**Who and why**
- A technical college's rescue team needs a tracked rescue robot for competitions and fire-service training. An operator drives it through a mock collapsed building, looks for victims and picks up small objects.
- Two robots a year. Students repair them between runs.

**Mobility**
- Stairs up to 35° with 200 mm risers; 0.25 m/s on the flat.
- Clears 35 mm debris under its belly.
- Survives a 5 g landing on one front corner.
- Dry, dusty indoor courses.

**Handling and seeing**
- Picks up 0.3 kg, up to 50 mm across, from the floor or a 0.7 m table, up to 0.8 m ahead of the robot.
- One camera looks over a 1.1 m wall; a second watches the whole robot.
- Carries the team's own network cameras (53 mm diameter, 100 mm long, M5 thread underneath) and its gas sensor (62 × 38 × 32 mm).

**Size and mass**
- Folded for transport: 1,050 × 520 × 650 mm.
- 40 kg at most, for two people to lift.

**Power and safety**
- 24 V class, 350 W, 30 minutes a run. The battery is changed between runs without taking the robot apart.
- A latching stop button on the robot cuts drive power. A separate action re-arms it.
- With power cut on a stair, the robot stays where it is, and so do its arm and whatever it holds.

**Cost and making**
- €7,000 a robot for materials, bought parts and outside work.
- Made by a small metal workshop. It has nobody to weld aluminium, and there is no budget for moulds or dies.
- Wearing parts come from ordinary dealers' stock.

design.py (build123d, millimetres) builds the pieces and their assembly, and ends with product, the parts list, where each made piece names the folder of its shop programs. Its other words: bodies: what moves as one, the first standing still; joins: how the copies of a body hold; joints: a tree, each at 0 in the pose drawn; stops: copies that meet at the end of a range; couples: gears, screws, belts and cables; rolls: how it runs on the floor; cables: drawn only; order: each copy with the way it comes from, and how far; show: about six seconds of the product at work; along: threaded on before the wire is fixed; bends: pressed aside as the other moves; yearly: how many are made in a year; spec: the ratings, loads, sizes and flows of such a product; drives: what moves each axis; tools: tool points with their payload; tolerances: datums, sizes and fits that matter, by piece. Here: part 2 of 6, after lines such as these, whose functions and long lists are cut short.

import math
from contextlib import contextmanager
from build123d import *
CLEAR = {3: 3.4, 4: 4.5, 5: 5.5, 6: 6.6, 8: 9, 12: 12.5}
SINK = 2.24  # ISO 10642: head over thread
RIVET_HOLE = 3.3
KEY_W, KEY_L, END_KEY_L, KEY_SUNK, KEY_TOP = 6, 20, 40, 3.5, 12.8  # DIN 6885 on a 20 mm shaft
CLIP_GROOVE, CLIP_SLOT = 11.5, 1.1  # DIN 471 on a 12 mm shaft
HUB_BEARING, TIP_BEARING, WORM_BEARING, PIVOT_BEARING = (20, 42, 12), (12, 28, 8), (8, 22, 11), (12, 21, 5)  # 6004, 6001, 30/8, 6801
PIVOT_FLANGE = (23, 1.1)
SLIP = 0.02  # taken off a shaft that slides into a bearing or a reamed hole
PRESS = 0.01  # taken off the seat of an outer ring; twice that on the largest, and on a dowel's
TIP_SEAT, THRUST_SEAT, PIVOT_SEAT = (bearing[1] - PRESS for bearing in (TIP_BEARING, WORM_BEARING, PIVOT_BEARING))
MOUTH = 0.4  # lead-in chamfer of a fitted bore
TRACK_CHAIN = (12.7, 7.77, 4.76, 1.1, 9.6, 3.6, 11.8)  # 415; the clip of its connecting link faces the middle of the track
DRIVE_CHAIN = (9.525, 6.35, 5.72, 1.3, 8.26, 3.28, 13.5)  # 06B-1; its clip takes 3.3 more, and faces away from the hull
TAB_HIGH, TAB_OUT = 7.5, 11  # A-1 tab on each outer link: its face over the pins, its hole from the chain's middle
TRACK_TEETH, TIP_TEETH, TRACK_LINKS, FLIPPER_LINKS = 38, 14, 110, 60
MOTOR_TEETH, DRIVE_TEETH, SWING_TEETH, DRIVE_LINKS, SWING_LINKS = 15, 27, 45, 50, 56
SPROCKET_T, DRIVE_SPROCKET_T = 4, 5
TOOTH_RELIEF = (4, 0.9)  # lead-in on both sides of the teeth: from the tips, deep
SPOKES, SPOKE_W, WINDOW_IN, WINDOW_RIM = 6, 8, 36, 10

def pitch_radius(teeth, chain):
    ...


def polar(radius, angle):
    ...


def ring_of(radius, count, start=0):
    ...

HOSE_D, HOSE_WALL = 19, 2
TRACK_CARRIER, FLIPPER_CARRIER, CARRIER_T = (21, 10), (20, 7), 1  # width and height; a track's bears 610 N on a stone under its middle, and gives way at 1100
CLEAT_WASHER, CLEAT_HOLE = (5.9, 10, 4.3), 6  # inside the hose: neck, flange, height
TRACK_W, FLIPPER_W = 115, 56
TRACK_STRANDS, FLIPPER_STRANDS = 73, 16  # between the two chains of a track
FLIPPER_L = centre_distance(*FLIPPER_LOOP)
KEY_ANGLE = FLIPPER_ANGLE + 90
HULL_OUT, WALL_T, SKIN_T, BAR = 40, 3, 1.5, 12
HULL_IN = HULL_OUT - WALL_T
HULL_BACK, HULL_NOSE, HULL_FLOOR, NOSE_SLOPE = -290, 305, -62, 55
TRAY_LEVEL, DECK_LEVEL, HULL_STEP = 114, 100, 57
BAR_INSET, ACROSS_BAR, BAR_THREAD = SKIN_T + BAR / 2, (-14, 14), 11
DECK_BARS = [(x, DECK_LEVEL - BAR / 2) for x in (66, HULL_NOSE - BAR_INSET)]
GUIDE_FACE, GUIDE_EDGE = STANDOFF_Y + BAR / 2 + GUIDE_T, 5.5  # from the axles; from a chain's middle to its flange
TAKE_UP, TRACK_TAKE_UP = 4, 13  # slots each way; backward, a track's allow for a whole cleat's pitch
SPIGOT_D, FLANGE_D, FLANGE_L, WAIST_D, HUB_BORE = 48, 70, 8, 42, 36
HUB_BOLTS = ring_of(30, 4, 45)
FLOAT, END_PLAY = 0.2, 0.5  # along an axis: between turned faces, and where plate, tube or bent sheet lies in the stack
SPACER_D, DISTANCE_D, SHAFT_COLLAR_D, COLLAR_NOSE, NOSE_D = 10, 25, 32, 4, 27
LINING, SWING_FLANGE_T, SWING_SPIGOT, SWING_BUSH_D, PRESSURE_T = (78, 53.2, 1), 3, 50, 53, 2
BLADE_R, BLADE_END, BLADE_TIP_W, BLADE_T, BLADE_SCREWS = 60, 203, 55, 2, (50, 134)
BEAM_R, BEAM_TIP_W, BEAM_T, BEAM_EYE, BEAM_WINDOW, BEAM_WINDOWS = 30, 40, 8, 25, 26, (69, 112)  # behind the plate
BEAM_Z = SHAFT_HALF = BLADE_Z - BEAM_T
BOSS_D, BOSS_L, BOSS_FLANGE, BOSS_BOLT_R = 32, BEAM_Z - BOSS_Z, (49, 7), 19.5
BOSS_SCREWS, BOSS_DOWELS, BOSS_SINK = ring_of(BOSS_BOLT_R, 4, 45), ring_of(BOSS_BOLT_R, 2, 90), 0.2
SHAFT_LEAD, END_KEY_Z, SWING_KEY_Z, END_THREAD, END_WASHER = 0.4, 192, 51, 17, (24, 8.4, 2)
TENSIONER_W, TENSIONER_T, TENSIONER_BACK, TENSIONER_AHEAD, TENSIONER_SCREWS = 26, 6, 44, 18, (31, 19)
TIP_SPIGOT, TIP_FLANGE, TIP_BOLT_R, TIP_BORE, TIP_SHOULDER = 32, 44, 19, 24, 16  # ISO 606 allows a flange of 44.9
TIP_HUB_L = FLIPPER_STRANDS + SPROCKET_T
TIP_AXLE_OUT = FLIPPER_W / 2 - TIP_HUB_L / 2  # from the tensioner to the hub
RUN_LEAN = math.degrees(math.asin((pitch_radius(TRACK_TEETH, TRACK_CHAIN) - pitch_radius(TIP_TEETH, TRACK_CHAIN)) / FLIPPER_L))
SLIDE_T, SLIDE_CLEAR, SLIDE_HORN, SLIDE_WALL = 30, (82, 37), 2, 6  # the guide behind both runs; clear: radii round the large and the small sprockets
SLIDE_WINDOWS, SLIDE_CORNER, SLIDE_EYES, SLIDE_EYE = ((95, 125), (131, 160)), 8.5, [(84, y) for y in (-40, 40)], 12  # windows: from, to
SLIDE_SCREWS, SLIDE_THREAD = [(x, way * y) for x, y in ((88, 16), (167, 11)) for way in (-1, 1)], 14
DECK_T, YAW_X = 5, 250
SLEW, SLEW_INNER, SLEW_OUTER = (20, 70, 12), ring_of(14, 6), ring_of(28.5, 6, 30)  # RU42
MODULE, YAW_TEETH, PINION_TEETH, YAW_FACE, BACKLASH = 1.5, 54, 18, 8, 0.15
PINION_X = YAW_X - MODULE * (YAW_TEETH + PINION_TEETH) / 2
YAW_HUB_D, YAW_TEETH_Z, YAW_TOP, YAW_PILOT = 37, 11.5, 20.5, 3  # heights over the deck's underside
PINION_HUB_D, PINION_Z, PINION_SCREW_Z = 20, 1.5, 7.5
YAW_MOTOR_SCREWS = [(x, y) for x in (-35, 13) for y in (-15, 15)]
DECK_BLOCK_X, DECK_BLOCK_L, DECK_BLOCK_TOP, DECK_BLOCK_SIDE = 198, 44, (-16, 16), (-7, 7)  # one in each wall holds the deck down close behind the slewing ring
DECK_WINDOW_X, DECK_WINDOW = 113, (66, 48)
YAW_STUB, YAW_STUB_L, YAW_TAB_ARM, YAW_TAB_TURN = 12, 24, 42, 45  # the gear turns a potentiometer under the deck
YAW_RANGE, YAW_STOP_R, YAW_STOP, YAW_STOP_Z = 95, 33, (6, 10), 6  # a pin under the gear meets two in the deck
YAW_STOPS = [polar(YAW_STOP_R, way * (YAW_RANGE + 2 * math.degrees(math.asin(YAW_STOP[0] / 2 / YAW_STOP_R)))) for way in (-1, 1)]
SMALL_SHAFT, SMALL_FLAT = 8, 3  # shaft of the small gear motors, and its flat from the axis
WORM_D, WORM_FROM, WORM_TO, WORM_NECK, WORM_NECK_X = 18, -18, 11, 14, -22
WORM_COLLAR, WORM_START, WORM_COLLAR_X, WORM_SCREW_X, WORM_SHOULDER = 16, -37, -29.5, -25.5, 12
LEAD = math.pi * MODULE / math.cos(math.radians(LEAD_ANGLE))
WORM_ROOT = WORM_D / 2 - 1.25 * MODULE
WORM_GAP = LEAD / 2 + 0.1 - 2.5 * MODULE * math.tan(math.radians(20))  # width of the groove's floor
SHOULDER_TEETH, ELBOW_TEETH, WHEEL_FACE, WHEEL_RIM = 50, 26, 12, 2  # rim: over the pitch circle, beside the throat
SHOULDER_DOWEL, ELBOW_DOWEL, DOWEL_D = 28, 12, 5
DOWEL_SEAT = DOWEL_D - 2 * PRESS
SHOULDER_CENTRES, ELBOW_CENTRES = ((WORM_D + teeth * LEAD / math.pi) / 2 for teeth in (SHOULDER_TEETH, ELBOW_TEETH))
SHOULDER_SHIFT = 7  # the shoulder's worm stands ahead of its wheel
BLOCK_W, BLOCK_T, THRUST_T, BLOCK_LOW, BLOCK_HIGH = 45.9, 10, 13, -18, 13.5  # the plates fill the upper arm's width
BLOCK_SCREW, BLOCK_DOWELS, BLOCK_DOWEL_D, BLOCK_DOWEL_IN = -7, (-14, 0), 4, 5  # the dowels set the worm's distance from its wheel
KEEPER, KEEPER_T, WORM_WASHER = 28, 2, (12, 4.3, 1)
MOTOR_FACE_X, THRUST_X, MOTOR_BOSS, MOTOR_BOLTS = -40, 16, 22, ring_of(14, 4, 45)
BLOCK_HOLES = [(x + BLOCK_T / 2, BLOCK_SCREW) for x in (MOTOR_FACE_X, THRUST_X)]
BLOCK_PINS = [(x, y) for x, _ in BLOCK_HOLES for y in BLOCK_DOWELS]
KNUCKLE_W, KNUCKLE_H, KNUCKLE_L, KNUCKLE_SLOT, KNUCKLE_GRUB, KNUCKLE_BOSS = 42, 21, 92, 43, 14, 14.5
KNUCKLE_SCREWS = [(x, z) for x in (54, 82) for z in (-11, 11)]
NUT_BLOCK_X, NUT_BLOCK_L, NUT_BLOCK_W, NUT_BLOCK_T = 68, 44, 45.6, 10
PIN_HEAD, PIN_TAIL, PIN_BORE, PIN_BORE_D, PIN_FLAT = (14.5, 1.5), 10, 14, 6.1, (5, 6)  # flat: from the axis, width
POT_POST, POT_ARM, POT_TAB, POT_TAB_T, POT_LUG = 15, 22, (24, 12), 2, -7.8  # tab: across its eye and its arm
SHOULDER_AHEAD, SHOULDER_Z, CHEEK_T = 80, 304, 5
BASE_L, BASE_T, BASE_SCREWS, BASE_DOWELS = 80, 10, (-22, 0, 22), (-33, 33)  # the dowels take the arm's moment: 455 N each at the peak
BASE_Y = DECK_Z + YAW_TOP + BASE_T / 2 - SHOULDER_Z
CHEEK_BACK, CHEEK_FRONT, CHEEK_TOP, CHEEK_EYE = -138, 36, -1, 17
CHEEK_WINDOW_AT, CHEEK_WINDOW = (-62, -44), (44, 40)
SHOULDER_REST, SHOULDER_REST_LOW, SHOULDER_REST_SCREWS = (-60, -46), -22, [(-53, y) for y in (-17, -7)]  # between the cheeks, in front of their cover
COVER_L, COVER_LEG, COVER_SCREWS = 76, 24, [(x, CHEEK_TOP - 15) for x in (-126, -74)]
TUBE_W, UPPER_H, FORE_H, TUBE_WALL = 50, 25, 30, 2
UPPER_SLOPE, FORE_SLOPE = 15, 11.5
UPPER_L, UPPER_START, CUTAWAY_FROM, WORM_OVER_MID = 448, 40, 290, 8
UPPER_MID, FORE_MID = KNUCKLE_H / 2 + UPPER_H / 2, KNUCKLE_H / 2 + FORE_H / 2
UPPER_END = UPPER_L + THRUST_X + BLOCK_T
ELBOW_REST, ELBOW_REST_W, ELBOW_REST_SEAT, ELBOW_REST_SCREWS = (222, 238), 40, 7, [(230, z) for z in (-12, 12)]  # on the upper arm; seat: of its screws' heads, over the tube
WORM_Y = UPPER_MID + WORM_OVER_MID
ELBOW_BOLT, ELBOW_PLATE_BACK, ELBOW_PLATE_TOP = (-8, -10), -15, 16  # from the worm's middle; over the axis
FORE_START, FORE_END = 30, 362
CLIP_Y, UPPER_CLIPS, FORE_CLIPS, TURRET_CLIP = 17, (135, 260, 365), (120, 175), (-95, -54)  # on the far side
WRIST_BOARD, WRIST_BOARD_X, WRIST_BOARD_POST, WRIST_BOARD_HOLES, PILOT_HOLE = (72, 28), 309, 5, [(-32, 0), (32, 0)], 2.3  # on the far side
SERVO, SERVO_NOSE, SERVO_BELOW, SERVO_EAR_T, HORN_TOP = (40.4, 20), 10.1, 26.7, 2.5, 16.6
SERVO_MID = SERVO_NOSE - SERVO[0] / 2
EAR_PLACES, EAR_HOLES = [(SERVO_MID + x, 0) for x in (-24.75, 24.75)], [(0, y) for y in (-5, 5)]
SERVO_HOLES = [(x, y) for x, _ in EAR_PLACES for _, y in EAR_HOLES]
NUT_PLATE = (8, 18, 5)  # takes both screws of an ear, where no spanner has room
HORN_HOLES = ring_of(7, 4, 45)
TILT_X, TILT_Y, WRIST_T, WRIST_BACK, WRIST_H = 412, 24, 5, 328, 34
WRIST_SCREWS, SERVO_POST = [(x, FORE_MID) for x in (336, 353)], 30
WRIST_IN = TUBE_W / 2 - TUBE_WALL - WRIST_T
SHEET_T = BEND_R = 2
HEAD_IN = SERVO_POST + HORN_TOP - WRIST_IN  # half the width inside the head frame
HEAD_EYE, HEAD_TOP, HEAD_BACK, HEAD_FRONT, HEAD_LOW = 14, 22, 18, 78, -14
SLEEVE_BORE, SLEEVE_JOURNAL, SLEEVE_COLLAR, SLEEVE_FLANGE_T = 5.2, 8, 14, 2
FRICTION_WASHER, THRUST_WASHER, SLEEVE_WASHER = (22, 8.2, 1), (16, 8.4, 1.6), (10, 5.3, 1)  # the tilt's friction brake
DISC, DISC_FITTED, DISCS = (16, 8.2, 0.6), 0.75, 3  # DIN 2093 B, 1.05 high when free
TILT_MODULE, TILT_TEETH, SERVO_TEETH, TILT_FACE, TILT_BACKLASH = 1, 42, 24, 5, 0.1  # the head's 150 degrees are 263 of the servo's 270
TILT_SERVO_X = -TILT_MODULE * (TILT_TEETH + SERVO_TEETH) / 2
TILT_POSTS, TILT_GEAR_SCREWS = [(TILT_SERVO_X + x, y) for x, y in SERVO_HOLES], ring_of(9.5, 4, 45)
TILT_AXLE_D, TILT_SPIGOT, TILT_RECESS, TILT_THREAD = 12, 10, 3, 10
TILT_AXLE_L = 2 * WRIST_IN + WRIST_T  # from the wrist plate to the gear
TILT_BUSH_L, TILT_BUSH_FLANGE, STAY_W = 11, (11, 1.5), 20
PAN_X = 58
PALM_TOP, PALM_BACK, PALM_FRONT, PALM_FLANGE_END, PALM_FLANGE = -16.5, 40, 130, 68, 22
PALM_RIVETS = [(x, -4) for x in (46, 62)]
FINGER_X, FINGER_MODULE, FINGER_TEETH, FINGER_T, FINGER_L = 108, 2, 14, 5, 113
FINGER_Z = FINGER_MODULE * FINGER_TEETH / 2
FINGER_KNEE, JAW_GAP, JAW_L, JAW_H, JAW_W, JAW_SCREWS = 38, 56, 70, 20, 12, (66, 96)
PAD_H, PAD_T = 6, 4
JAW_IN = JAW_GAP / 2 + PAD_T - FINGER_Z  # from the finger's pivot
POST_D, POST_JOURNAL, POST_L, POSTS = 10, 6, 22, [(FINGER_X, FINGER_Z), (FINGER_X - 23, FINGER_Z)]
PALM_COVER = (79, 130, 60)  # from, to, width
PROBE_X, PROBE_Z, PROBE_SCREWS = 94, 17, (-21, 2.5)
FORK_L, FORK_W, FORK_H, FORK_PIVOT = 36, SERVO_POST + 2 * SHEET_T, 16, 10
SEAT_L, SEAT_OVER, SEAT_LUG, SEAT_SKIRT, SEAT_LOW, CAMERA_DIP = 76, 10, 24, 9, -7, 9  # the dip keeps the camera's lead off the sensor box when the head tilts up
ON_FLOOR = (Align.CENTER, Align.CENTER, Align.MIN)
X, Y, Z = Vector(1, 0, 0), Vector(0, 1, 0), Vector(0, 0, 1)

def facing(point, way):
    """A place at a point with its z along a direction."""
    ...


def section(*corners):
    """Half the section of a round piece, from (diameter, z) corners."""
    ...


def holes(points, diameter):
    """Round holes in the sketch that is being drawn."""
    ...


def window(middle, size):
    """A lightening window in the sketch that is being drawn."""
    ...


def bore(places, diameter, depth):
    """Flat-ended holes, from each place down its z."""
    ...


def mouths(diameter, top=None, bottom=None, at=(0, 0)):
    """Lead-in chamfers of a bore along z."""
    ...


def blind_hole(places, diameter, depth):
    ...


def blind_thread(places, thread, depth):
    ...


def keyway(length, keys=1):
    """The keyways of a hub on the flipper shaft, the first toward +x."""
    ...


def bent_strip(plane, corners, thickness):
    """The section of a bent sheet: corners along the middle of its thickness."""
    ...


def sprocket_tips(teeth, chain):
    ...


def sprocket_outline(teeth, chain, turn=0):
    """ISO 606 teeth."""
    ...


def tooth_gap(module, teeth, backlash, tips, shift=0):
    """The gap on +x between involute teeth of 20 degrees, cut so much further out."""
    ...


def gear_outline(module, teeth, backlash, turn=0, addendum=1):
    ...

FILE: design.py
def hub_sprocket(teeth, chain, thickness, turn=0, seat=SPIGOT_D, bolts=HUB_BOLTS, web=WINDOW_IN):
    rim = pitch_radius(teeth, chain) - WINDOW_RIM
    with BuildSketch() as windows:
        Circle(rim)
        Circle(min(web, rim - 1), mode=Mode.SUBTRACT)
        with PolarLocations(rim / 2, SPOKES):
            Rectangle(rim + 1, SPOKE_W, mode=Mode.SUBTRACT)
        if rim > web:
            fillet(windows.vertices(), 4)
    with BuildPart() as sprocket:
        extrude(sprocket_outline(teeth, chain, turn), thickness / 2, both=True)
        Hole(seat / 2 + 0.1)
        if bolts:
            with Locations(*bolts):
                Hole(CLEAR[5] / 2)
        if rim > web:
            extrude(windows.sketch, thickness, both=True, mode=Mode.SUBTRACT)
    return sprocket.part


def relieved(blank, teeth, chain, thickness):
    """A flat sprocket with both sides of its teeth eased, to lead the chain on."""
    tips, (wide, deep), face = 2 * sprocket_tips(teeth, chain), TOOTH_RELIEF, thickness / 2
    with BuildPart() as sprocket:
        add(blank)
        for way in (-1, 1):
            revolve(section((tips - 2 * wide, way * face), (tips + 2 * wide, way * face), (tips + 2 * wide, way * (face - 2 * deep))), Axis.Z, mode=Mode.SUBTRACT)
    return sprocket.part


TRACK_SPROCKET, TIP_SPROCKET = ((teeth, TRACK_CHAIN, SPROCKET_T) for teeth in (TRACK_TEETH, TIP_TEETH))
DRIVE_SPROCKET, SWING_SPROCKET = ((teeth, DRIVE_CHAIN, DRIVE_SPROCKET_T) for teeth in (DRIVE_TEETH, SWING_TEETH))


def make_track_sprocket():
    return relieved(hub_sprocket(*TRACK_SPROCKET), *TRACK_SPROCKET)


def make_drive_sprocket():
    return relieved(hub_sprocket(*DRIVE_SPROCKET), *DRIVE_SPROCKET)


def swing_sprocket():
    return hub_sprocket(*SWING_SPROCKET, KEY_ANGLE, seat=SWING_BUSH_D, bolts=(), web=LINING[0] / 2 + 1)


def make_swing_sprocket():
    return relieved(swing_sprocket(), *SWING_SPROCKET)


def tip_sprocket():
    with BuildPart() as sprocket:
        extrude(sprocket_outline(TIP_TEETH, TRACK_CHAIN), SPROCKET_T / 2, both=True)
        Hole(TIP_SPIGOT / 2 + 0.1)
        with PolarLocations(TIP_BOLT_R, 3):
            Hole(CLEAR[3] / 2)
    return sprocket.part


def make_tip_sprocket():
    return relieved(tip_sprocket(), *TIP_SPROCKET)


def make_tip_hub():
    seat, wide = TIP_SEAT, TIP_BEARING[2]
    half = [(TIP_BORE, wide), (seat, wide), (seat, 0.4), (seat + 0.8, 0), (TIP_SPIGOT - 0.6, 0), (TIP_SPIGOT, 0.3), (TIP_SPIGOT, SPROCKET_T), (TIP_FLANGE, SPROCKET_T)]
    with BuildPart() as hub:
        revolve(section(*half, *((d, TIP_HUB_L - z) for d, z in half[::-1])), Axis.Z)
        with PolarLocations(TIP_BOLT_R, 6):
            Hole(3 / 2)
    return hub.part


TIP_GROOVE = TIP_AXLE_OUT + TIP_HUB_L + FLOAT
TIP_AXLE_L, TIP_THREAD = TIP_GROOVE + 3, 13


def make_tip_axle():
    seat = TIP_BEARING[0] - SLIP
    with BuildPart() as axle:
        revolve(section((0, 0), (TIP_SHOULDER, 0), (TIP_SHOULDER, TIP_AXLE_OUT), (seat, TIP_AXLE_OUT), (seat, TIP_GROOVE), (CLIP_GROOVE, TIP_GROOVE), (CLIP_GROOVE, TIP_GROOVE + CLIP_SLOT),
                        (seat, TIP_GROOVE + CLIP_SLOT), (seat, TIP_AXLE_L - 0.5), (seat - 1, TIP_AXLE_L), (0, TIP_AXLE_L)), Axis.Z)
        blind_thread([facing((0, 0, 0), -Z)], 8, TIP_THREAD)
    return axle.part


SHAFT_KEYS = [(-END_KEY_Z, END_KEY_L, 1), (END_KEY_Z, END_KEY_L, 1), (SWING_KEY_Z, KEY_L, 1), (SWING_KEY_Z, KEY_L, -1)]  # place, length, up or down


def make_flipper_shaft():
    """Along x."""
    with BuildPart() as shaft:
        Cylinder((HUB_BEARING[0] - SLIP) / 2, 2 * SHAFT_HALF, rotation=(0, 90, 0))
        chamfer(shaft.edges().filter_by(GeomType.CIRCLE), SHAFT_LEAD)
        for x, length, way in SHAFT_KEYS:
            with BuildSketch(Plane((x, 0, way * (HUB_BEARING[0] / 2 - KEY_SUNK)), x_dir=X, z_dir=Z * way)):
                SlotOverall(length, KEY_W)
            extrude(amount=KEY_SUNK, mode=Mode.SUBTRACT)
        blind_thread([facing(way * SHAFT_HALF, way) for way in (X, -X)], 8, END_THREAD)
    return shaft.part


BLADE_HOLES, TENSIONER_HOLES = [(x, 0) for x in BLADE_SCREWS], [(FLIPPER_L - back, 0) for back in TENSIONER_SCREWS]
BEAM_DOWELS = ring_of(BOSS_BOLT_R, 2)


def teardrop(radius, tip_w):
    """Round about the flipper shaft, with a notch at its tip for the idler's axle."""
    corner = (BLADE_END, tip_w / 2)
    x, y = polar(radius, math.degrees(math.atan2(corner[1], corner[0]) + math.acos(radius / math.hypot(*corner))))
    with BuildSketch() as flat:
        with BuildLine():
            ThreePointArc((x, y), (-radius, 0), (x, -y))
            Polyline((x, -y), (corner[0], -corner[1]), corner, (x, y))
        make_face()
        fillet(flat.vertices().group_by(Axis.X)[-1], 5)
        holes([(FLIPPER_L - TAKE_UP, 0)], TIP_SHOULDER + 1)
    return flat.sketch


def make_flipper_plate():
    with BuildPart() as plate:
        with BuildSketch():
            add(teardrop(BLADE_R, BLADE_TIP_W))
            holes(BLADE_HOLES, CLEAR[3])
            holes(TENSIONER_HOLES, CLEAR[5])
        extrude(amount=BLADE_T)
    return plate.part


def make_flipper_beam():
    with BuildPart() as beam:
        with BuildSketch():
            add(teardrop(BEAM_R, BEAM_TIP_W))
            holes([(0, 0)], BEAM_EYE)  # takes the shaft's end screw
            holes(BEAM_DOWELS, DOWEL_D)
            holes(BLADE_HOLES, 3)
            holes(TENSIONER_HOLES, 5)
            holes([(x, 0) for x in BEAM_WINDOWS], BEAM_WINDOW)
        extrude(amount=BEAM_T)
        with Locations(*[(x, y, BEAM_T) for x, y in BOSS_SCREWS]):
            CounterSinkHole(CLEAR[5] / 2, 5 * SINK / 2 + BOSS_SINK, counter_sink_angle=90)
        with Locations(*[(x, y, BEAM_T) for x, y in SLIDE_SCREWS]):
            CounterSinkHole(CLEAR[4] / 2, 4 * SINK / 2 + BOSS_SINK, counter_sink_angle=90)
    return beam.part


def between_runs(start, end, inset=0):
    """The corners of what lies between a flipper's two runs, so far inside the edges of the chains."""
    lean = math.radians(RUN_LEAN)
    upper = [(x, (GUIDE_FACE - inset - x * math.sin(lean)) / math.cos(lean)) for x in (end, start)]
    return upper + [(x, -y) for x, y in upper[::-1]]


def make_flipper_guide():
    """Both chains slide on its long sides, so that a stair's nose bears on the beam and not on the idler. Its horns reach in beside the sprockets."""
    with BuildPart() as guide:
        with BuildSketch() as flat:
            Polygon(*between_runs(SLIDE_CLEAR[0] / 2, FLIPPER_L), align=None)
            for x, radius in zip((0, FLIPPER_L), SLIDE_CLEAR):
                holes([(x, 0)], 2 * radius)
            fillet(flat.vertices().filter_by(lambda corner: abs(corner.Y) > 1), SLIDE_HORN)
            holes(SLIDE_EYES, SLIDE_EYE)
        extrude(amount=SLIDE_T)
        blind_thread([facing((x, y, SLIDE_T), Z) for x, y in SLIDE_SCREWS], 4, SLIDE_THREAD)
        with BuildSketch() as windows:
            for start, end in SLIDE_WINDOWS:
                Polygon(*between_runs(start, end, SLIDE_WALL), align=None)
            fillet(windows.vertices(), SLIDE_CORNER)
        extrude(amount=SLIDE_T, mode=Mode.SUBTRACT)
    return guide.part


def make_flipper_boss():
    flange, thick = BOSS_FLANGE
    with BuildPart() as boss:
        revolve(section((HUB_BEARING[0], 0.5), (HUB_BEARING[0] + 1, 0), (NOSE_D, 0), (NOSE_D, 1.5), (BOSS_D, 1.5), (BOSS_D, BOSS_L - thick), (flange, BOSS_L - thick), (flange, BOSS_L),
                        (HUB_BEARING[0], BOSS_L)), Axis.Z)
        keyway(BOSS_L)
        bore([facing((x, y, BOSS_L), Z) for x, y in BOSS_SCREWS], 5, thick)
        bore([facing((x, y, BOSS_L), Z) for x, y in BOSS_DOWELS], DOWEL_SEAT, thick)
    return boss.part


def make_tensioner():
    with BuildPart() as plate:
        with BuildSketch():
            with Locations(((TENSIONER_AHEAD - TENSIONER_BACK) / 2, 0)):
                RectangleRounded(TENSIONER_AHEAD + TENSIONER_BACK, TENSIONER_W, 4)
            holes([(0, 0)], CLEAR[8])
            with Locations((-sum(TENSIONER_SCREWS) / 2, 0)):
                SlotCenterToCenter(TENSIONER_SCREWS[0] - TENSIONER_SCREWS[1] + 2 * TAKE_UP, CLEAR[5], mode=Mode.SUBTRACT)
        extrude(amount=TENSIONER_T)
    return plate.part


TRACK_RIVETS, FLIPPER_RIVETS = ([way * (strands / 2 + TAB_OUT) for way in (-1, 1)] for strands in (TRACK_STRANDS, FLIPPER_STRANDS))


def carrier(wide, high, length, rivets):
    with BuildPart() as channel:
        Box(wide, high, length, align=(Align.CENTER, Align.MIN, Align.CENTER))
        with Locations((0, CARRIER_T, 0)):
            Box(wide - 2 * CARRIER_T, high, length, align=(Align.CENTER, Align.MIN, Align.CENTER), mode=Mode.SUBTRACT)
        bore([facing((0, 0, z), -Y) for z in rivets], RIVET_HOLE, CARRIER_T)
    return channel.part


def cleat(length, rivets):
    with BuildPart() as hose:
        Cylinder(HOSE_D / 2, length)
        Hole(HOSE_D / 2 - HOSE_WALL)
        bore([facing((0, -HOSE_D / 2, z), -Y) for z in rivets], CLEAT_HOLE, 2 * HOSE_WALL)
    return hose.part


def make_cleat_washer():
    """Its neck stands on the carrier, so that the rivet closes on metal; its flange lies in the hose's bore."""
    neck, flange, high = CLEAT_WASHER
    under = [(d, HOSE_D / 2 - math.sqrt((HOSE_D / 2 - HOSE_WALL) ** 2 - (d / 2) ** 2)) for d in (neck, flange)]
    with BuildPart() as washer:
        revolve(section((RIVET_HOLE, 0), (neck, 0), *under, (flange, high), (RIVET_HOLE, high)), Axis.Z)
    return washer.part


def make_track_carrier():
    return carrier(*TRACK_CARRIER, TRACK_W, TRACK_RIVETS)


def make_flipper_carrier():
    return carrier(*FLIPPER_CARRIER, FLIPPER_W, FLIPPER_RIVETS)


def make_green_cleat():
    return cleat(TRACK_W, TRACK_RIVETS)


def make_blue_cleat():
    return cleat(FLIPPER_W, FLIPPER_RIVETS)


# Arm yaw and turret

YAW_POST, YAW_STOP_SEAT = polar(YAW_TAB_ARM, YAW_TAB_TURN), YAW_STOP[0] - 2 * PRESS
POT_SCREW = 3.5  # a potentiometer's set screw, from the end of what turns it
YAW_FLAT = X.rotate(Axis.Z, YAW_TAB_TURN + 180)  # straight ahead, the potentiometer's flat faces its lugs: the middle of its travel
DECK_SCREWS = [(x, y) for x, _ in DECK_BARS for y in ACROSS_BAR] + [(DECK_BLOCK_X + x, way * (HULL_IN - BAR / 2)) for x in DECK_BLOCK_TOP for way in (-1, 1)]


def make_deck():
    with BuildPart() as deck:
        with BuildSketch():
            with Locations(((HULL_STEP + 1 + HULL_NOSE) / 2, 0)):
                RectangleRounded(HULL_NOSE - HULL_STEP - 1, 2 * HULL_OUT, 2)
            holes(DECK_SCREWS + [(PINION_X + x, y) for x, y in YAW_MOTOR_SCREWS], CLEAR[4])
            holes([(YAW_X, 0)], YAW_HUB_D + 7)
            holes([(PINION_X, 0)], PINION_HUB_D + 2)
            holes([(YAW_X + x, y) for x, y in SLEW_OUTER], 3)
            holes([(YAW_X + x, y) for x, y in YAW_STOPS], YAW_STOP_SEAT)
            holes([(YAW_X + YAW_POST[0], YAW_POST[1])], CLEAR[4])
            window((DECK_WINDOW_X, 0), DECK_WINDOW)
        extrude(amount=DECK_T)
    return deck.part


def make_deck_block():
    """The wall's screws run along z, the deck's along y."""
    with BuildPart() as block:
        Box(DECK_BLOCK_L, BAR, BAR)
        bore([facing((x, 0, BAR / 2), Z) for x in DECK_BLOCK_SIDE] + [facing((x, BAR / 2, 0), Y) for x in DECK_BLOCK_TOP], 4, BAR)
    return block.part


def make_yaw_gear():
    """z = 0 bears on the inner ring of the crossed roller bearing."""
    pilot = SLEW[0] - 2 * SLIP
    with BuildPart() as gear:
        revolve(section((0, -YAW_STUB_L), (YAW_STUB - 1, -YAW_STUB_L), (YAW_STUB, 0.5 - YAW_STUB_L), (YAW_STUB, -YAW_PILOT), (pilot - 1, -YAW_PILOT), (pilot, 0.5 - YAW_PILOT), (pilot, 0),
                        (YAW_HUB_D, 0), (YAW_HUB_D, YAW_TOP), (pilot, YAW_TOP), (pilot, YAW_TOP + YAW_PILOT - 0.5), (pilot - 1, YAW_TOP + YAW_PILOT), (0, YAW_TOP + YAW_PILOT)), Axis.Z)
        extrude(Pos(0, 0, YAW_TEETH_Z) * gear_outline(MODULE, YAW_TEETH, BACKLASH), YAW_FACE)
        with Locations(*SLEW_INNER):
            Hole(CLEAR[3] / 2, 2 * YAW_TOP)
        with Locations((YAW_STOP_R, 0)):
            Hole(YAW_STOP_SEAT / 2, 2 * YAW_TOP)
        bore([facing((0, 0, -YAW_STUB_L), -Z)], PIN_BORE_D, PIN_BORE)
        bore([facing(YAW_FLAT * YAW_STUB / 2 + Z * (POT_SCREW - YAW_STUB_L), YAW_FLAT)], 3, YAW_STUB / 2)
    return gear.part


PINION_HUB_L = YAW_TEETH_Z - PINION_Z


def make_yaw_pinion():
    with BuildPart() as pinion:
        Cylinder(PINION_HUB_D / 2, PINION_HUB_L, align=ON_FLOOR)
        extrude(Pos(0, 0, PINION_HUB_L) * gear_outline(MODULE, PINION_TEETH, BACKLASH, 180 / PINION_TEETH), YAW_FACE)
        Hole((SMALL_SHAFT + SLIP) / 2, 2 * YAW_TOP)
        mouths(SMALL_SHAFT + SLIP, bottom=0)
        bore([facing((0, PINION_HUB_D / 2, PINION_SCREW_Z - PINION_Z), Y)], 4, PINION_HUB_D / 2)
    return pinion.part


BASE_SIDE_HOLES, BASE_SIDE_DOWELS = ([((x, way * BLOCK_W / 2, BASE_T / 2), Y * way) for x in places for way in (-1, 1)] for places in (BASE_SCREWS, BASE_DOWELS))
SIDE_THREAD, BLOCK_DOWEL_SEAT = 8.5, (BLOCK_DOWEL_D - 2 * PRESS, BLOCK_DOWEL_IN + 2)


def make_turret_base():
    with BuildPart() as base:
        with BuildSketch():
            RectangleRounded(BASE_L, BLOCK_W, 2)
            holes([(0, 0)], SLEW[0])
            holes(SLEW_INNER, CLEAR[3])
        extrude(amount=BASE_T)
        mouths(SLEW[0], bottom=0)
        blind_thread([facing(*hole) for hole in BASE_SIDE_HOLES], 4, SIDE_THREAD)
        blind_hole([facing(*hole) for hole in BASE_SIDE_DOWELS], *BLOCK_DOWEL_SEAT)
    return base.part


FOOT_SCREWS, FOOT_DOWELS = ([(x - SHOULDER_AHEAD, BASE_Y) for x in places] for places in (BASE_SCREWS, BASE_DOWELS))
CHEEK_SCREWS, CHEEK_DOWELS = ([(SHOULDER_SHIFT + x, y - SHOULDER_CENTRES) for x, y in places] for places in (BLOCK_HOLES, BLOCK_PINS))


def make_turret_cheek():
    low = BASE_Y - BASE_T / 2 - 0.5
    with BuildPart() as cheek:
        with BuildSketch() as flat:
            Polygon((CHEEK_BACK, low), (CHEEK_FRONT, low), (CHEEK_FRONT, -2 * CHEEK_EYE), (CHEEK_EYE - 2, CHEEK_TOP), (CHEEK_BACK, CHEEK_TOP), align=None)
            Circle(CHEEK_EYE)
            fillet(flat.vertices().filter_by(lambda corner: Vector(corner).length > CHEEK_EYE + 1), 4)
            holes([(0, 0)], PIVOT_SEAT)
            holes(CHEEK_SCREWS + FOOT_SCREWS + SHOULDER_REST_SCREWS, CLEAR[4])
            holes(CHEEK_DOWELS + FOOT_DOWELS, BLOCK_DOWEL_D)
            window(CHEEK_WINDOW_AT, CHEEK_WINDOW)
            holes([*COVER_SCREWS, TURRET_CLIP], 4)
            holes([(0, -POT_ARM)], 3)
        extrude(amount=CHEEK_T)
        mouths(PIVOT_SEAT, CHEEK_T, 0)
    return cheek.part


TURRET_HALF = BLOCK_W / 2 + CHEEK_T


def make_turret_cover():
    side, top = TURRET_HALF + SKIN_T / 2, CHEEK_TOP + BEND_R + SKIN_T / 2
    with BuildPart() as cover:
        across = Plane((CHEEK_BACK, 0, 0), x_dir=-Z, z_dir=X)
        extrude(bent_strip(across, [(-side, CHEEK_TOP - COVER_LEG), (-side, top), (side, top), (side, CHEEK_TOP - COVER_LEG)], SKIN_T), COVER_L, dir=X)
        with Locations(*COVER_SCREWS):
            Hole(CLEAR[4] / 2)
    return cover.part


def make_shoulder_rest():
    """The knuckle of the folded upper arm lies on its sloping top."""
    lean = math.radians(UPPER_SLOPE)
    tops = [(x, -x * math.tan(lean) - KNUCKLE_H / 2 / math.cos(lean)) for x in SHOULDER_REST[::-1]]
    with BuildPart() as rest:
        with BuildSketch():
            Polygon(*[(x, SHOULDER_REST_LOW) for x in SHOULDER_REST], *tops, align=None)
        extrude(amount=BLOCK_W / 2, both=True)
        blind_thread([facing((x, y, way * BLOCK_W / 2), Z * way) for x, y in SHOULDER_REST_SCREWS for way in (-1, 1)], 4, SIDE_THREAD)
    return rest.part


# Worm drives

BLOCK_SIDE_HOLES, BLOCK_SIDE_DOWELS = ([((way * BLOCK_W / 2, y, BLOCK_T / 2), X * way) for y in heights for way in (-1, 1)] for heights in ([BLOCK_SCREW], BLOCK_DOWELS))
BLOCK_THREAD, THRUST_LIP, MOTOR_RECESS, STEADY_SEAT = 7.5, 18, 3, 8.5


def worm_block(thickness):
    with BuildPart() as block:
        with Locations((0, BLOCK_LOW, 0)):
            Box(BLOCK_W, BLOCK_HIGH - BLOCK_LOW, thickness, align=(Align.CENTER, Align.MIN, Align.MIN))
        Hole(THRUST_LIP / 2, thickness)
        blind_thread([facing(*hole) for hole in BLOCK_SIDE_HOLES], 4, BLOCK_THREAD)
        blind_hole([facing(*hole) for hole in BLOCK_SIDE_DOWELS], *BLOCK_DOWEL_SEAT)
    return block.part


def make_motor_plate():
    """It centres the gearbox, and its bearing keeps the worm's side load off the gearbox's shaft."""
    with BuildPart() as plate:
        add(worm_block(BLOCK_T))
        bore([facing((0, 0, 0), -Z)], MOTOR_BOSS + 2 * SLIP, MOTOR_RECESS)
        mouths(MOTOR_BOSS + 2 * SLIP, bottom=0)
        bore([facing((0, 0, 0), -Z)], PIVOT_SEAT, STEADY_SEAT)
        mouths(PIVOT_SEAT, bottom=MOTOR_RECESS)
        with Locations(*MOTOR_BOLTS):
            Hole(CLEAR[3] / 2, BLOCK_T)
    return plate.part


def make_thrust_plate():
    """Its angular-contact bearing takes the worm's thrust both ways: 930 N at rated torque, 1600 N at the peak."""
    with BuildPart() as plate:
        add(worm_block(THRUST_T))
        bore([facing((0, 0, THRUST_T), Z)], THRUST_SEAT, WORM_BEARING[2])
        mouths(THRUST_SEAT, THRUST_T)
        bore([facing((x, y, THRUST_T), Z) for x, y in MOTOR_BOLTS], 3, THRUST_T)
    return plate.part


def make_bearing_keeper():
    with BuildPart() as keeper:
        with BuildSketch():
            RectangleRounded(KEEPER, KEEPER, 4)
            holes([(0, 0)], THRUST_LIP)
            holes(MOTOR_BOLTS, CLEAR[3])
        extrude(amount=KEEPER_T)
    return keeper.part


WORM_BORE_L, WORM_THREAD, WORM_SEAT, WORM_END = 18, 8.5, THRUST_X + THRUST_T - WORM_BEARING[2], THRUST_X + THRUST_T - FLOAT
WORM_TIPS, WORM_JOURNAL, WORM_STEADY = WORM_D + 2 * MODULE, WORM_BEARING[0] + PRESS / 2, PIVOT_BEARING[0] - SLIP
WORM_HUB = [(0, WORM_START), (WORM_STEADY - 0.6, WORM_START), (WORM_STEADY, WORM_START + 0.3), (WORM_STEADY, WORM_COLLAR_X), (WORM_COLLAR - 2, WORM_COLLAR_X),
            (WORM_COLLAR, WORM_COLLAR_X + 1), (WORM_COLLAR, WORM_NECK_X)]
WORM_BLANK = [(WORM_NECK, WORM_NECK_X), (WORM_NECK, WORM_FROM), (WORM_COLLAR, WORM_FROM), (WORM_TIPS, WORM_FROM + 2), (WORM_TIPS, WORM_TO - 2), (WORM_COLLAR, WORM_TO),
              (WORM_SHOULDER, WORM_TO), (WORM_SHOULDER, WORM_SEAT), (WORM_JOURNAL, WORM_SEAT), (WORM_JOURNAL, WORM_END - 0.5), (WORM_JOURNAL - 1, WORM_END), (0, WORM_END)]


def make_worm():
    """Single start, right hand, along z; at z = 0 its groove faces +x. The thread is hardened, and runs in adhesive open-gear grease."""
    depth = 2.25 * MODULE + 0.5
    top = WORM_GAP / 2 + depth * math.tan(math.radians(20))
    with BuildPart() as groove:
        with BuildLine():
            turn = Helix(LEAD, LEAD, WORM_ROOT)
        with BuildSketch(Plane.XZ):
            Polygon((WORM_ROOT, -WORM_GAP / 2), (WORM_ROOT + depth, -top), (WORM_ROOT + depth, top), (WORM_ROOT, WORM_GAP / 2), align=None)
        sweep(path=turn, is_frenet=True)
    with BuildPart() as worm:
        revolve(section((0, WORM_NECK_X), *WORM_BLANK), Axis.Z)
        for k in range(math.floor(WORM_FROM / LEAD) - 1, math.ceil(WORM_TO / LEAD) + 1):
            add(Pos(0, 0, k * LEAD) * groove.part, mode=Mode.SUBTRACT)
        revolve(section(*WORM_HUB, (0, WORM_NECK_X)), Axis.Z)
        bore([facing((0, 0, WORM_START), -Z)], SMALL_SHAFT + SLIP, WORM_BORE_L)
        bore([facing((WORM_COLLAR / 2, 0, WORM_SCREW_X), X)], 4, WORM_COLLAR / 2)
        blind_thread([facing((0, 0, WORM_END), Z)], 4, WORM_THREAD)
    return worm.part


def wheel_turn(teeth, shift):
    """The angle of the tooth that lies in the worm's groove, the worm standing so far ahead of the wheel."""
    return -90 + 360 * math.remainder(shift, LEAD) / (teeth * LEAD)


SHOULDER_DOWEL_AT = polar(SHOULDER_DOWEL, 180 - UPPER_SLOPE - wheel_turn(SHOULDER_TEETH, SHOULDER_SHIFT))

ELBOW_DOWEL_AT = polar(ELBOW_DOWEL, 180 - UPPER_SLOPE + FORE_SLOPE - wheel_turn(ELBOW_TEETH, 0))


def worm_wheel(teeth, dowel):
    """Throated: its teeth wrap round the worm, and touch it along a line."""
    module, radius, half = LEAD / math.pi, teeth * LEAD / math.pi / 2, WHEEL_FACE / 2
    with BuildPart() as gap:
        for z in (k * (half + 0.1) / 2 for k in range(-2, 3)):
            wrap = math.asin(2 * z / WORM_TIPS)
            with BuildSketch(Plane.XY.offset(z).rotated((0, 0, math.degrees(wrap / math.pi / 2 * LEAD / radius)))):
                add(tooth_gap(module, teeth, BACKLASH, radius + WHEEL_RIM, WORM_TIPS / 2 * (1 - math.cos(wrap))))
        loft()
    with BuildPart() as wheel:
        with BuildSketch(Plane.XZ):
            Rectangle(radius + WHEEL_RIM, WHEEL_FACE, align=(Align.MIN, Align.CENTER))
            holes([(radius + WORM_D / 2, 0)], WORM_D - 2 * module)
        revolve(axis=Axis.Z)
        with PolarLocations(0, teeth, 180 / teeth):
            add(gap.part, mode=Mode.SUBTRACT)
        Hole(PIVOT_BEARING[0] / 2)
        mouths(PIVOT_BEARING[0], half, -half)
        with Locations(dowel):
            Hole(DOWEL_D / 2)
    return wheel.part


def make_shoulder_wheel():
    return worm_wheel(SHOULDER_TEETH, SHOULDER_DOWEL_AT)


def make_elbow_wheel():
    return worm_wheel(ELBOW_TEETH, ELBOW_DOWEL_AT)


KNUCKLE_GAP, KNUCKLE_SINK = WHEEL_FACE + 0.2, (9.5, 7)
SHOULDER_INSIDE, ELBOW_INSIDE = (2 * (half - PIVOT_FLANGE[1]) for half in (BLOCK_W / 2, TUBE_W / 2))  # between the two bearings, whose flanges lie inside


def knuckle_fork(over_bosses, dowel):
    """Its bosses fill the room between the inner rings of the bearings."""
    half = over_bosses / 2
    with BuildPart() as knuckle:
        with BuildSketch():
            Circle(KNUCKLE_H / 2)
            Rectangle(KNUCKLE_L, KNUCKLE_H, align=(Align.MIN, Align.CENTER))
            holes([(dowel, 0)], DOWEL_SEAT)
        extrude(amount=KNUCKLE_W / 2, both=True)
        Cylinder(KNUCKLE_BOSS / 2, 2 * half)
        Hole(PIVOT_BEARING[0] / 2)
        mouths(PIVOT_BEARING[0], half, -half)
        with BuildSketch(Plane.XZ):
            SlotCenterToCenter(2 * KNUCKLE_SLOT, KNUCKLE_GAP)  # takes the wheel
        extrude(amount=KNUCKLE_H, both=True, mode=Mode.SUBTRACT)
        screws = [facing((x, -KNUCKLE_H / 2, z), -Y) for x, z in KNUCKLE_SCREWS]
        bore(screws, CLEAR[5], KNUCKLE_H)
        bore(screws, *KNUCKLE_SINK)
        bore([facing((-KNUCKLE_H / 2, 0, KNUCKLE_GRUB), -X)], 4, KNUCKLE_H / 2)
    return knuckle.part


def make_knuckle():
    return knuckle_fork(SHOULDER_INSIDE - FLOAT, SHOULDER_DOWEL)


def make_elbow_knuckle():
    """Of its play, 0.1 goes when the screws draw the tube onto the thrust plate."""
    return knuckle_fork(ELBOW_INSIDE - END_PLAY, ELBOW_DOWEL)


NUT_BLOCK_HOLES = [(x - NUT_BLOCK_X, z) for x, z in KNUCKLE_SCREWS]
NUT_BLOCK_SIDE_HOLES = [((0, way * NUT_BLOCK_W / 2, NUT_BLOCK_T / 2), Y * way) for way in (-1, 1)]


def make_nut_block():
    with BuildPart() as block:
        with BuildSketch():
            RectangleRounded(NUT_BLOCK_L, NUT_BLOCK_W, 2)
            holes(NUT_BLOCK_HOLES, 5)
        extrude(amount=NUT_BLOCK_T)
        blind_thread([facing(*hole) for hole in NUT_BLOCK_SIDE_HOLES], 4, SIDE_THREAD)
    return block.part


SHOULDER_GRIP, ELBOW_GRIP = (inside + 2 * PIVOT_BEARING[2] for inside in (SHOULDER_INSIDE, ELBOW_INSIDE))
SHOULDER_PIN, ELBOW_PIN = (SHOULDER_GRIP, -1), (ELBOW_GRIP, 1)
PIN_SCREW = PIN_TAIL - POT_SCREW


def pivot_pin(grip, way):
    """z = 0 is under its head. The knuckle's set screw bears on a flat that faces along x, one way or the other.
    The potentiometer's set screw stands opposite, which brings the middle of its travel to the middle of the joint's range."""
    d, (head, high), seat, end = PIVOT_BEARING[0] - SLIP, PIN_HEAD, grip + END_PLAY, grip + PIN_TAIL
    with BuildPart() as pin:
        revolve(section((0, -high), (head - 0.6, -high), (head, 0.3 - high), (head, 0), (d, 0), (d, seat), (CLIP_GROOVE, seat), (CLIP_GROOVE, seat + CLIP_SLOT), (d, seat + CLIP_SLOT),
                        (d, end - 0.5), (d - 1, end), (0, end)), Axis.Z)
        bore([facing((0, 0, end), Z)], PIN_BORE_D, PIN_BORE)
        bore([facing((-way * d / 2, 0, grip + PIN_SCREW), X * -way)], 3, d / 2)
        with Locations((way * (PIN_FLAT[0] + d / 2), 0, grip / 2 - way * KNUCKLE_GRUB)):
            Box(d, d, PIN_FLAT[1], mode=Mode.SUBTRACT)
    return pin.part


def make_shoulder_pin():
    return pivot_pin(*SHOULDER_PIN)


def make_elbow_pin():
    return pivot_pin(*ELBOW_PIN)


def potentiometer_tab(arm, thread):
    with BuildPart() as tab:
        with BuildSketch():
            Circle(POT_TAB[0] / 2)
            with Locations((0, -arm / 2)):
                SlotCenterToCenter(arm, POT_TAB[1], rotation=90)
            holes([(0, 0)], 7.3)
            holes([(POT_LUG, 0)], 3)  # for the potentiometer's locating lug
            holes([(0, -arm)], CLEAR[thread])
        extrude(amount=POT_TAB_T)
    return tab.part


def make_potentiometer_tab():
    return potentiometer_tab(POT_ARM, 3)


def make_yaw_tab():
    return potentiometer_tab(YAW_TAB_ARM, 4)


# Arm

UPPER_SIDE_HOLES = [(UPPER_L + x, WORM_Y + y) for x, y in [*BLOCK_HOLES, ELBOW_BOLT]] + [(NUT_BLOCK_X, KNUCKLE_H / 2 + TUBE_WALL + NUT_BLOCK_T / 2)]
UPPER_DOWELS, CUTAWAY_R = [(UPPER_L + x, WORM_Y + y) for x, y in BLOCK_PINS], 5
WRIST_BOARD_SCREWS = [(WRIST_BOARD_X + x, FORE_MID + y) for x, y in WRIST_BOARD_HOLES]


def arm_tube(start, end, high, side_holes, clips):
    with BuildPart() as tube:
        with BuildSketch(Plane.YZ.offset(start)):
            with Locations((KNUCKLE_H / 2 + high / 2, 0)):
                Rectangle(high, TUBE_W)
                Rectangle(high - 2 * TUBE_WALL, TUBE_W - 2 * TUBE_WALL, mode=Mode.SUBTRACT)
        extrude(amount=end - start)
        bore([facing((x, KNUCKLE_H / 2, z), -Y) for x, z in KNUCKLE_SCREWS], CLEAR[5], TUBE_WALL)
        bore([facing(hole, Z) for hole in side_holes], CLEAR[4], TUBE_WALL)
        bore([facing(hole, Z) for hole in clips], RIVET_HOLE, TUBE_WALL)
    return tube.part


def make_upper_arm():
    with BuildPart() as arm:
        add(arm_tube(UPPER_START, UPPER_END, UPPER_H, [(x, y, z) for x, y in UPPER_SIDE_HOLES for z in (TUBE_W / 2, TUBE_WALL - TUBE_W / 2)], [(x, CLIP_Y, TUBE_W / 2) for x in UPPER_CLIPS]))
        bore([facing((x, KNUCKLE_H / 2 + UPPER_H, z), Y) for x, z in ELBOW_REST_SCREWS], PILOT_HOLE, TUBE_WALL)
        with Locations(*UPPER_DOWELS):
            Hole(BLOCK_DOWEL_D / 2, TUBE_W)
        with BuildSketch(Plane.XZ.offset(-UPPER_MID - UPPER_H / 2)):  # the top is cut away over the elbow motor
            with Locations((UPPER_END, 0)):
                RectangleRounded(2 * (UPPER_END - CUTAWAY_FROM), TUBE_W - 2 * TUBE_WALL, CUTAWAY_R)
        extrude(amount=TUBE_WALL, mode=Mode.SUBTRACT)
    return arm.part


def make_forearm():
    with BuildPart() as arm:
        add(arm_tube(FORE_START, FORE_END, FORE_H, [(x, y, TUBE_W / 2) for x, y in WRIST_SCREWS], [(x, CLIP_Y, TUBE_WALL - TUBE_W / 2) for x in FORE_CLIPS]))
        bore([facing((x, y, -TUBE_W / 2), -Z) for x, y in WRIST_BOARD_SCREWS], PILOT_HOLE, TUBE_WALL)
    return arm.part


def make_elbow_rest():
    """It stands on the upper arm, in whose frame it is drawn. The folded forearm lies on its sloping top."""
    low, lean = KNUCKLE_H / 2 + UPPER_H, math.radians(UPPER_SLOPE - FORE_SLOPE)
    tops = [(x, WORM_Y + ELBOW_CENTRES + (UPPER_L - x) * math.tan(lean) + KNUCKLE_H / 2 / math.cos(lean)) for x in ELBOW_REST[::-1]]
    high = tops[-1][1]
    with BuildPart() as rest:
        with BuildSketch():
            Polygon(*[(x, low) for x in ELBOW_REST], *tops, align=None)
        extrude(amount=ELBOW_REST_W / 2, both=True)
        screws = [facing((x, high, z), Y) for x, z in ELBOW_REST_SCREWS]
        bore(screws, CLEAR[3], high - low)
        bore(screws, 7, high - low - ELBOW_REST_SEAT)
    return rest.part


ELBOW_PLATE_SCREWS, ELBOW_PLATE_DOWELS = [BLOCK_HOLES[1], ELBOW_BOLT], BLOCK_PINS[2:]


def make_elbow_plate():
    """The origin lies on the worm's axis."""
    low = -WORM_OVER_MID - UPPER_H / 2
    with BuildPart() as plate:
        with BuildSketch() as flat:
            front, top = THRUST_X + BLOCK_T + 1, ELBOW_CENTRES + ELBOW_PLATE_TOP
            Polygon((ELBOW_PLATE_BACK, low), (front, low), (front, BLOCK_HIGH), (ELBOW_PLATE_TOP, top), (ELBOW_PLATE_BACK, top), align=None)
            fillet(flat.vertices(), 4)
            holes([(0, ELBOW_CENTRES)], PIVOT_SEAT)
            holes(ELBOW_PLATE_SCREWS, CLEAR[4])
            holes(ELBOW_PLATE_DOWELS, BLOCK_DOWEL_D)
            holes([(0, ELBOW_CENTRES - POT_ARM)], 3)
        extrude(amount=CHEEK_T)
        mouths(PIVOT_SEAT, CHEEK_T, 0, (0, ELBOW_CENTRES))
    return plate.part


# Wrist and head


def make_wrist_plate():
    """The origin lies on the tilt axis."""
    with BuildPart() as plate:
        with BuildSketch():
            with Locations((WRIST_BACK - TILT_X, FORE_MID - TILT_Y)):
                Rectangle(TILT_X - WRIST_BACK, FORE_H - 2 * TUBE_WALL - 0.4, align=(Align.MIN, Align.CENTER))  # the tongue inside the forearm
            Rectangle(TILT_X - FORE_END - 1, WRIST_H, align=(Align.MAX, Align.CENTER))
            Circle(WRIST_H / 2)
            holes([(0, 0)], TILT_SPIGOT)
            holes([(x - TILT_X, y - TILT_Y) for x, y in WRIST_SCREWS], 4)
        extrude(amount=WRIST_T)
        with Locations(*[(x, y, WRIST_T) for x, y in TILT_POSTS]):
            CounterSinkHole(CLEAR[4] / 2, 4 * SINK / 2 + BOSS_SINK, counter_sink_angle=90)
    return plate.part


def make_tilt_axle():
    """Its shoulder lies on z = 0, and its spigot is pressed into the wrist plate. Sleeve and bush are screwed to its ends."""
    spigot, top, d = TILT_SPIGOT + 2 * PRESS, WRIST_T - FLOAT, TILT_AXLE_D - SLIP
    with BuildPart() as axle:
        revolve(section((0, -TILT_AXLE_L), (d - 2 * MOUTH, -TILT_AXLE_L), (d, MOUTH - TILT_AXLE_L), (d, 0), (spigot, 0), (spigot, top - MOUTH), (spigot - 2 * MOUTH, top), (0, top)), Axis.Z)
        bore([facing((0, 0, -TILT_AXLE_L), -Z)], SLEEVE_JOURNAL, TILT_RECESS)
        blind_thread([facing((0, 0, top), Z)], 5, TILT_THREAD)
        blind_thread([facing((0, 0, -TILT_AXLE_L), -Z)], 5, TILT_RECESS + TILT_THREAD)
    return axle.part


STAY_SCREWS = TILT_POSTS[2:]


def make_tilt_stay():
    """It ties the axle's far end to the servo, so that the teeth cannot spread them."""
    with BuildPart() as stay:
        with BuildSketch() as flat:
            Circle(STAY_W / 2)
            Rectangle(-TILT_SERVO_X - SERVO_NOSE - 0.4, STAY_W, align=(Align.MAX, Align.CENTER))
            fillet(flat.vertices().group_by(Axis.X)[0], 1)
            holes([(0, 0)], TILT_AXLE_D)
            holes(STAY_SCREWS, CLEAR[4])
        extrude(amount=SHEET_T)
    return stay.part


def make_tilt_gear():
    with BuildPart() as gear:
        extrude(gear_outline(TILT_MODULE, TILT_TEETH, TILT_BACKLASH), TILT_FACE)
        Hole(SLEEVE_JOURNAL / 2)
        mouths(SLEEVE_JOURNAL, TILT_FACE)
        with Locations(*TILT_GEAR_SCREWS):
            Hole(3 / 2)
    return gear.part


def make_tilt_bush():
    """z = 0 is under its flange. The gear and the far leg of the head turn on it."""
    journal, (flange, thick) = SLEEVE_JOURNAL - 0.06, TILT_BUSH_FLANGE
    with BuildPart() as bush:
        revolve(section((SLEEVE_BORE, -thick), (flange, -thick), (flange, 0), (journal, 0), (journal, TILT_BUSH_L - MOUTH), (journal - 2 * MOUTH, TILT_BUSH_L), (SLEEVE_BORE, TILT_BUSH_L)), Axis.Z)
    return bush.part


TILT_COLLAR_L = HEAD_IN - WRIST_IN - WRIST_T - FRICTION_WASHER[2]
TILT_JOURNAL_L = FRICTION_WASHER[2] + SHEET_T + THRUST_WASHER[2] + DISCS * DISC_FITTED


def make_tilt_sleeve():
    """Disc springs on its journal press the head against its flange: 1.1 N m of friction, which holds head and payload without power."""
    neck, end, flange, journal = TILT_COLLAR_L - SLEEVE_FLANGE_T, TILT_COLLAR_L + TILT_JOURNAL_L, FRICTION_WASHER[0], SLEEVE_JOURNAL - 0.06
    with BuildPart() as bush:
        revolve(section((SLEEVE_BORE, 0), (SLEEVE_COLLAR, 0), (SLEEVE_COLLAR, neck), (flange, neck), (flange, TILT_COLLAR_L), (journal, TILT_COLLAR_L), (journal, end), (SLEEVE_BORE, end)), Axis.Z)
    return bush.part


def channel_section(back, half, web, tips):
    """A U of sheet across x = back: half its inside width, the outside of its web and the ends of its legs in y."""
    side, middle = half + SHEET_T / 2, web + math.copysign(SHEET_T / 2, tips - web)
    return bent_strip(Plane((back, 0, 0), x_dir=-Z, z_dir=X), [(-side, tips), (-side, middle), (side, middle), (side, tips)], SHEET_T)


def servo_seat(place):
    """Window and screw holes for a servo, through the sheet below the place."""
    with Locations(place * Pos(SERVO_MID, 0, -SHEET_T)):
        Box(SERVO[0] + 0.6, SERVO[1] + 0.6, SHEET_T, align=ON_FLOOR, mode=Mode.SUBTRACT)
    bore([place * Pos(x, y) for x, y in SERVO_HOLES], CLEAR[4], SHEET_T)


def make_nut_plate():
    with BuildPart() as plate:
        with BuildSketch():
            RectangleRounded(*NUT_PLATE[:2], 2)
            holes(EAR_HOLES, 4)
        extrude(amount=NUT_PLATE[2])
    return plate.part


FLAT = Rot(-90, 0, 0)  # in a link's frame, z up
PAN_SEAT = Pos(PAN_X, HEAD_TOP, 0) * FLAT
GRIP_SEAT = Pos(FINGER_X, PALM_TOP, -FINGER_Z) * FLAT


def make_head_frame():
    with BuildPart() as frame:
        extrude(channel_section(-HEAD_EYE, HEAD_IN, HEAD_TOP, HEAD_LOW), HEAD_EYE + HEAD_FRONT, dir=X)
        with BuildSketch():
            Circle(HEAD_EYE)
            Polygon((0, HEAD_LOW), (HEAD_FRONT, HEAD_LOW), (HEAD_FRONT, HEAD_TOP), (HEAD_BACK, HEAD_TOP), (HEAD_BACK, HEAD_EYE), (0, HEAD_EYE), align=None)
        extrude(amount=TUBE_W, both=True, mode=Mode.INTERSECT)
        servo_seat(PAN_SEAT)
        Hole(SLEEVE_JOURNAL / 2)
        bore([facing((x, y, -HEAD_IN), Z) for x, y in TILT_GEAR_SCREWS], CLEAR[3], SHEET_T)
        with Locations(*PALM_RIVETS):
            Hole(RIVET_HOLE / 2)
    return frame.part


def make_palm():
    floor = PALM_TOP - SHEET_T
    with BuildPart() as palm:
        extrude(channel_section(PALM_BACK, HEAD_IN - SHEET_T, floor, floor + PALM_FLANGE), PALM_FLANGE_END - PALM_BACK, dir=X)
        with Locations((PALM_FLANGE_END, floor, 0)):  # the floor runs on under the fingers
            Box(PALM_FRONT - PALM_FLANGE_END, SHEET_T, 2 * (HEAD_IN - SHEET_T - BEND_R), align=(Align.MIN, Align.MIN, Align.CENTER))
        with Locations((PALM_FLANGE_END + 2 * SHEET_T, floor, 0)):
            Box(PALM_FRONT - PALM_FLANGE_END - 2 * SHEET_T, SHEET_T, PALM_COVER[2], align=(Align.MIN, Align.MIN, Align.CENTER))
        servo_seat(GRIP_SEAT)
        bore([facing((x, PALM_TOP, z), Y) for x, z in POSTS + [(PROBE_X + x, PROBE_Z) for x in PROBE_SCREWS]], CLEAR[3], SHEET_T)
        with Locations(*PALM_RIVETS):
            Hole(RIVET_HOLE / 2, TUBE_W)
    return palm.part


def make_palm_cover():
    back, front, wide = PALM_COVER
    with BuildPart() as cover:
        with BuildSketch():
            with Locations(((back + front) / 2, 0)):
                RectangleRounded(front - back, wide, 3)
            holes([(x, -z) for x, z in POSTS], CLEAR[3])
            holes([(FINGER_X, FINGER_Z)], 22)  # clears the horn's screws
        extrude(amount=SHEET_T)
    return cover.part


POST_THREAD = 6.5


def make_finger_post():
    journal = POST_JOURNAL - 0.06
    with BuildPart() as post:
        revolve(section((0, 0), (POST_D, 0), (POST_D, HORN_TOP), (journal, HORN_TOP), (journal, POST_L), (0, POST_L)), Axis.Z)
        blind_thread([facing((0, 0, 0), -Z), facing((0, 0, POST_L), Z)], 3, POST_THREAD)
    return post.part


JAW_SCREW_Y = JAW_W / 2 + 1
FINGER_HOLES = [(x, JAW_IN + JAW_SCREW_Y) for x in JAW_SCREWS]


def finger(turn):
    """A toothed sector about the pivot, cranked out toward +y to carry the jaw."""
    step, hub = 360 / FINGER_TEETH, FINGER_MODULE * (FINGER_TEETH / 2 - 1.25) - 0.3
    with BuildPart() as plate:
        with BuildSketch():
            add(gear_outline(FINGER_MODULE, FINGER_TEETH, 2 * BACKLASH, turn, 0.9))
            Polygon((0, 0), *(polar(2 * FINGER_Z, turn + k * step) for k in (-2.5, -0.5, 1.5)), align=None, mode=Mode.INTERSECT)
            Circle(hub)
            Polygon(polar(hub, 110), polar(hub, -10), (FINGER_KNEE, JAW_IN), (FINGER_L, JAW_IN), (FINGER_L, JAW_IN + JAW_W), (FINGER_KNEE - 6, JAW_IN + JAW_W), align=None)
            holes(FINGER_HOLES, CLEAR[3])
        extrude(amount=FINGER_T / 2, both=True)
    return plate.part


def make_driven_finger():
    with BuildPart() as plate:
        add(finger(-90))
        with Locations(*HORN_HOLES):
            Hole(CLEAR[3] / 2)
        Hole(POST_JOURNAL / 2)
    return plate.part


def make_idle_finger():
    with BuildPart() as plate:
        add(finger(-90 + 180 / FINGER_TEETH))
        Hole(POST_JOURNAL / 2)
    return plate.part


JAW_HOLES = [x - FINGER_L + JAW_L / 2 for x in JAW_SCREWS]


def make_jaw():
    """A channel along x, its back on y = 0."""
    with BuildPart() as jaw:
        Box(JAW_L, JAW_W, JAW_H, align=(Align.CENTER, Align.MIN, Align.CENTER))
        with Locations((0, SHEET_T, 0)):
            Box(JAW_L, JAW_W, JAW_H - 2 * SHEET_T, align=(Align.CENTER, Align.MIN, Align.CENTER), mode=Mode.SUBTRACT)
        with Locations(*[(x, JAW_SCREW_Y) for x in JAW_HOLES]):
            Hole(CLEAR[3] / 2)
    return jaw.part


def make_jaw_pad():
    with BuildPart() as pad:
        Box(JAW_L, PAD_H, PAD_T, align=ON_FLOOR)
    return pad.part


def make_camera_fork():
    with BuildPart() as fork:
        extrude(channel_section(-FORK_L / 2, FORK_W / 2 - SHEET_T, 0, FORK_H), FORK_L, dir=X)
        chamfer(fork.edges().filter_by(Axis.Z).group_by(Axis.Y)[-1], 4)
        bore([facing((x, SHEET_T, z), Y) for x, z in HORN_HOLES], CLEAR[3], SHEET_T)
        with Locations((0, FORK_PIVOT)):
            Hole(CLEAR[4] / 2)
    return fork.part


def make_camera_seat():
    """The origin lies on its clamping screws."""
    top = SEAT_OVER + SHEET_T
    with BuildPart() as seat:
        extrude(channel_section(-SEAT_L / 2, FORK_W / 2, top, SEAT_LOW), SEAT_L, dir=X)
        with BuildSketch():
            half = [(SEAT_LUG / 3, SEAT_LOW), (SEAT_LUG / 2, top - SEAT_SKIRT), (SEAT_L / 2, top - SEAT_SKIRT), (SEAT_L / 2, top)]
            Polygon(*half, *((-x, y) for x, y in half[::-1]), align=None)
        extrude(amount=FORK_W, both=True, mode=Mode.INTERSECT)
        Hole(CLEAR[4] / 2)
        bore([facing((0, top, 0), Y)], CLEAR[5], SHEET_T)
    return seat.part
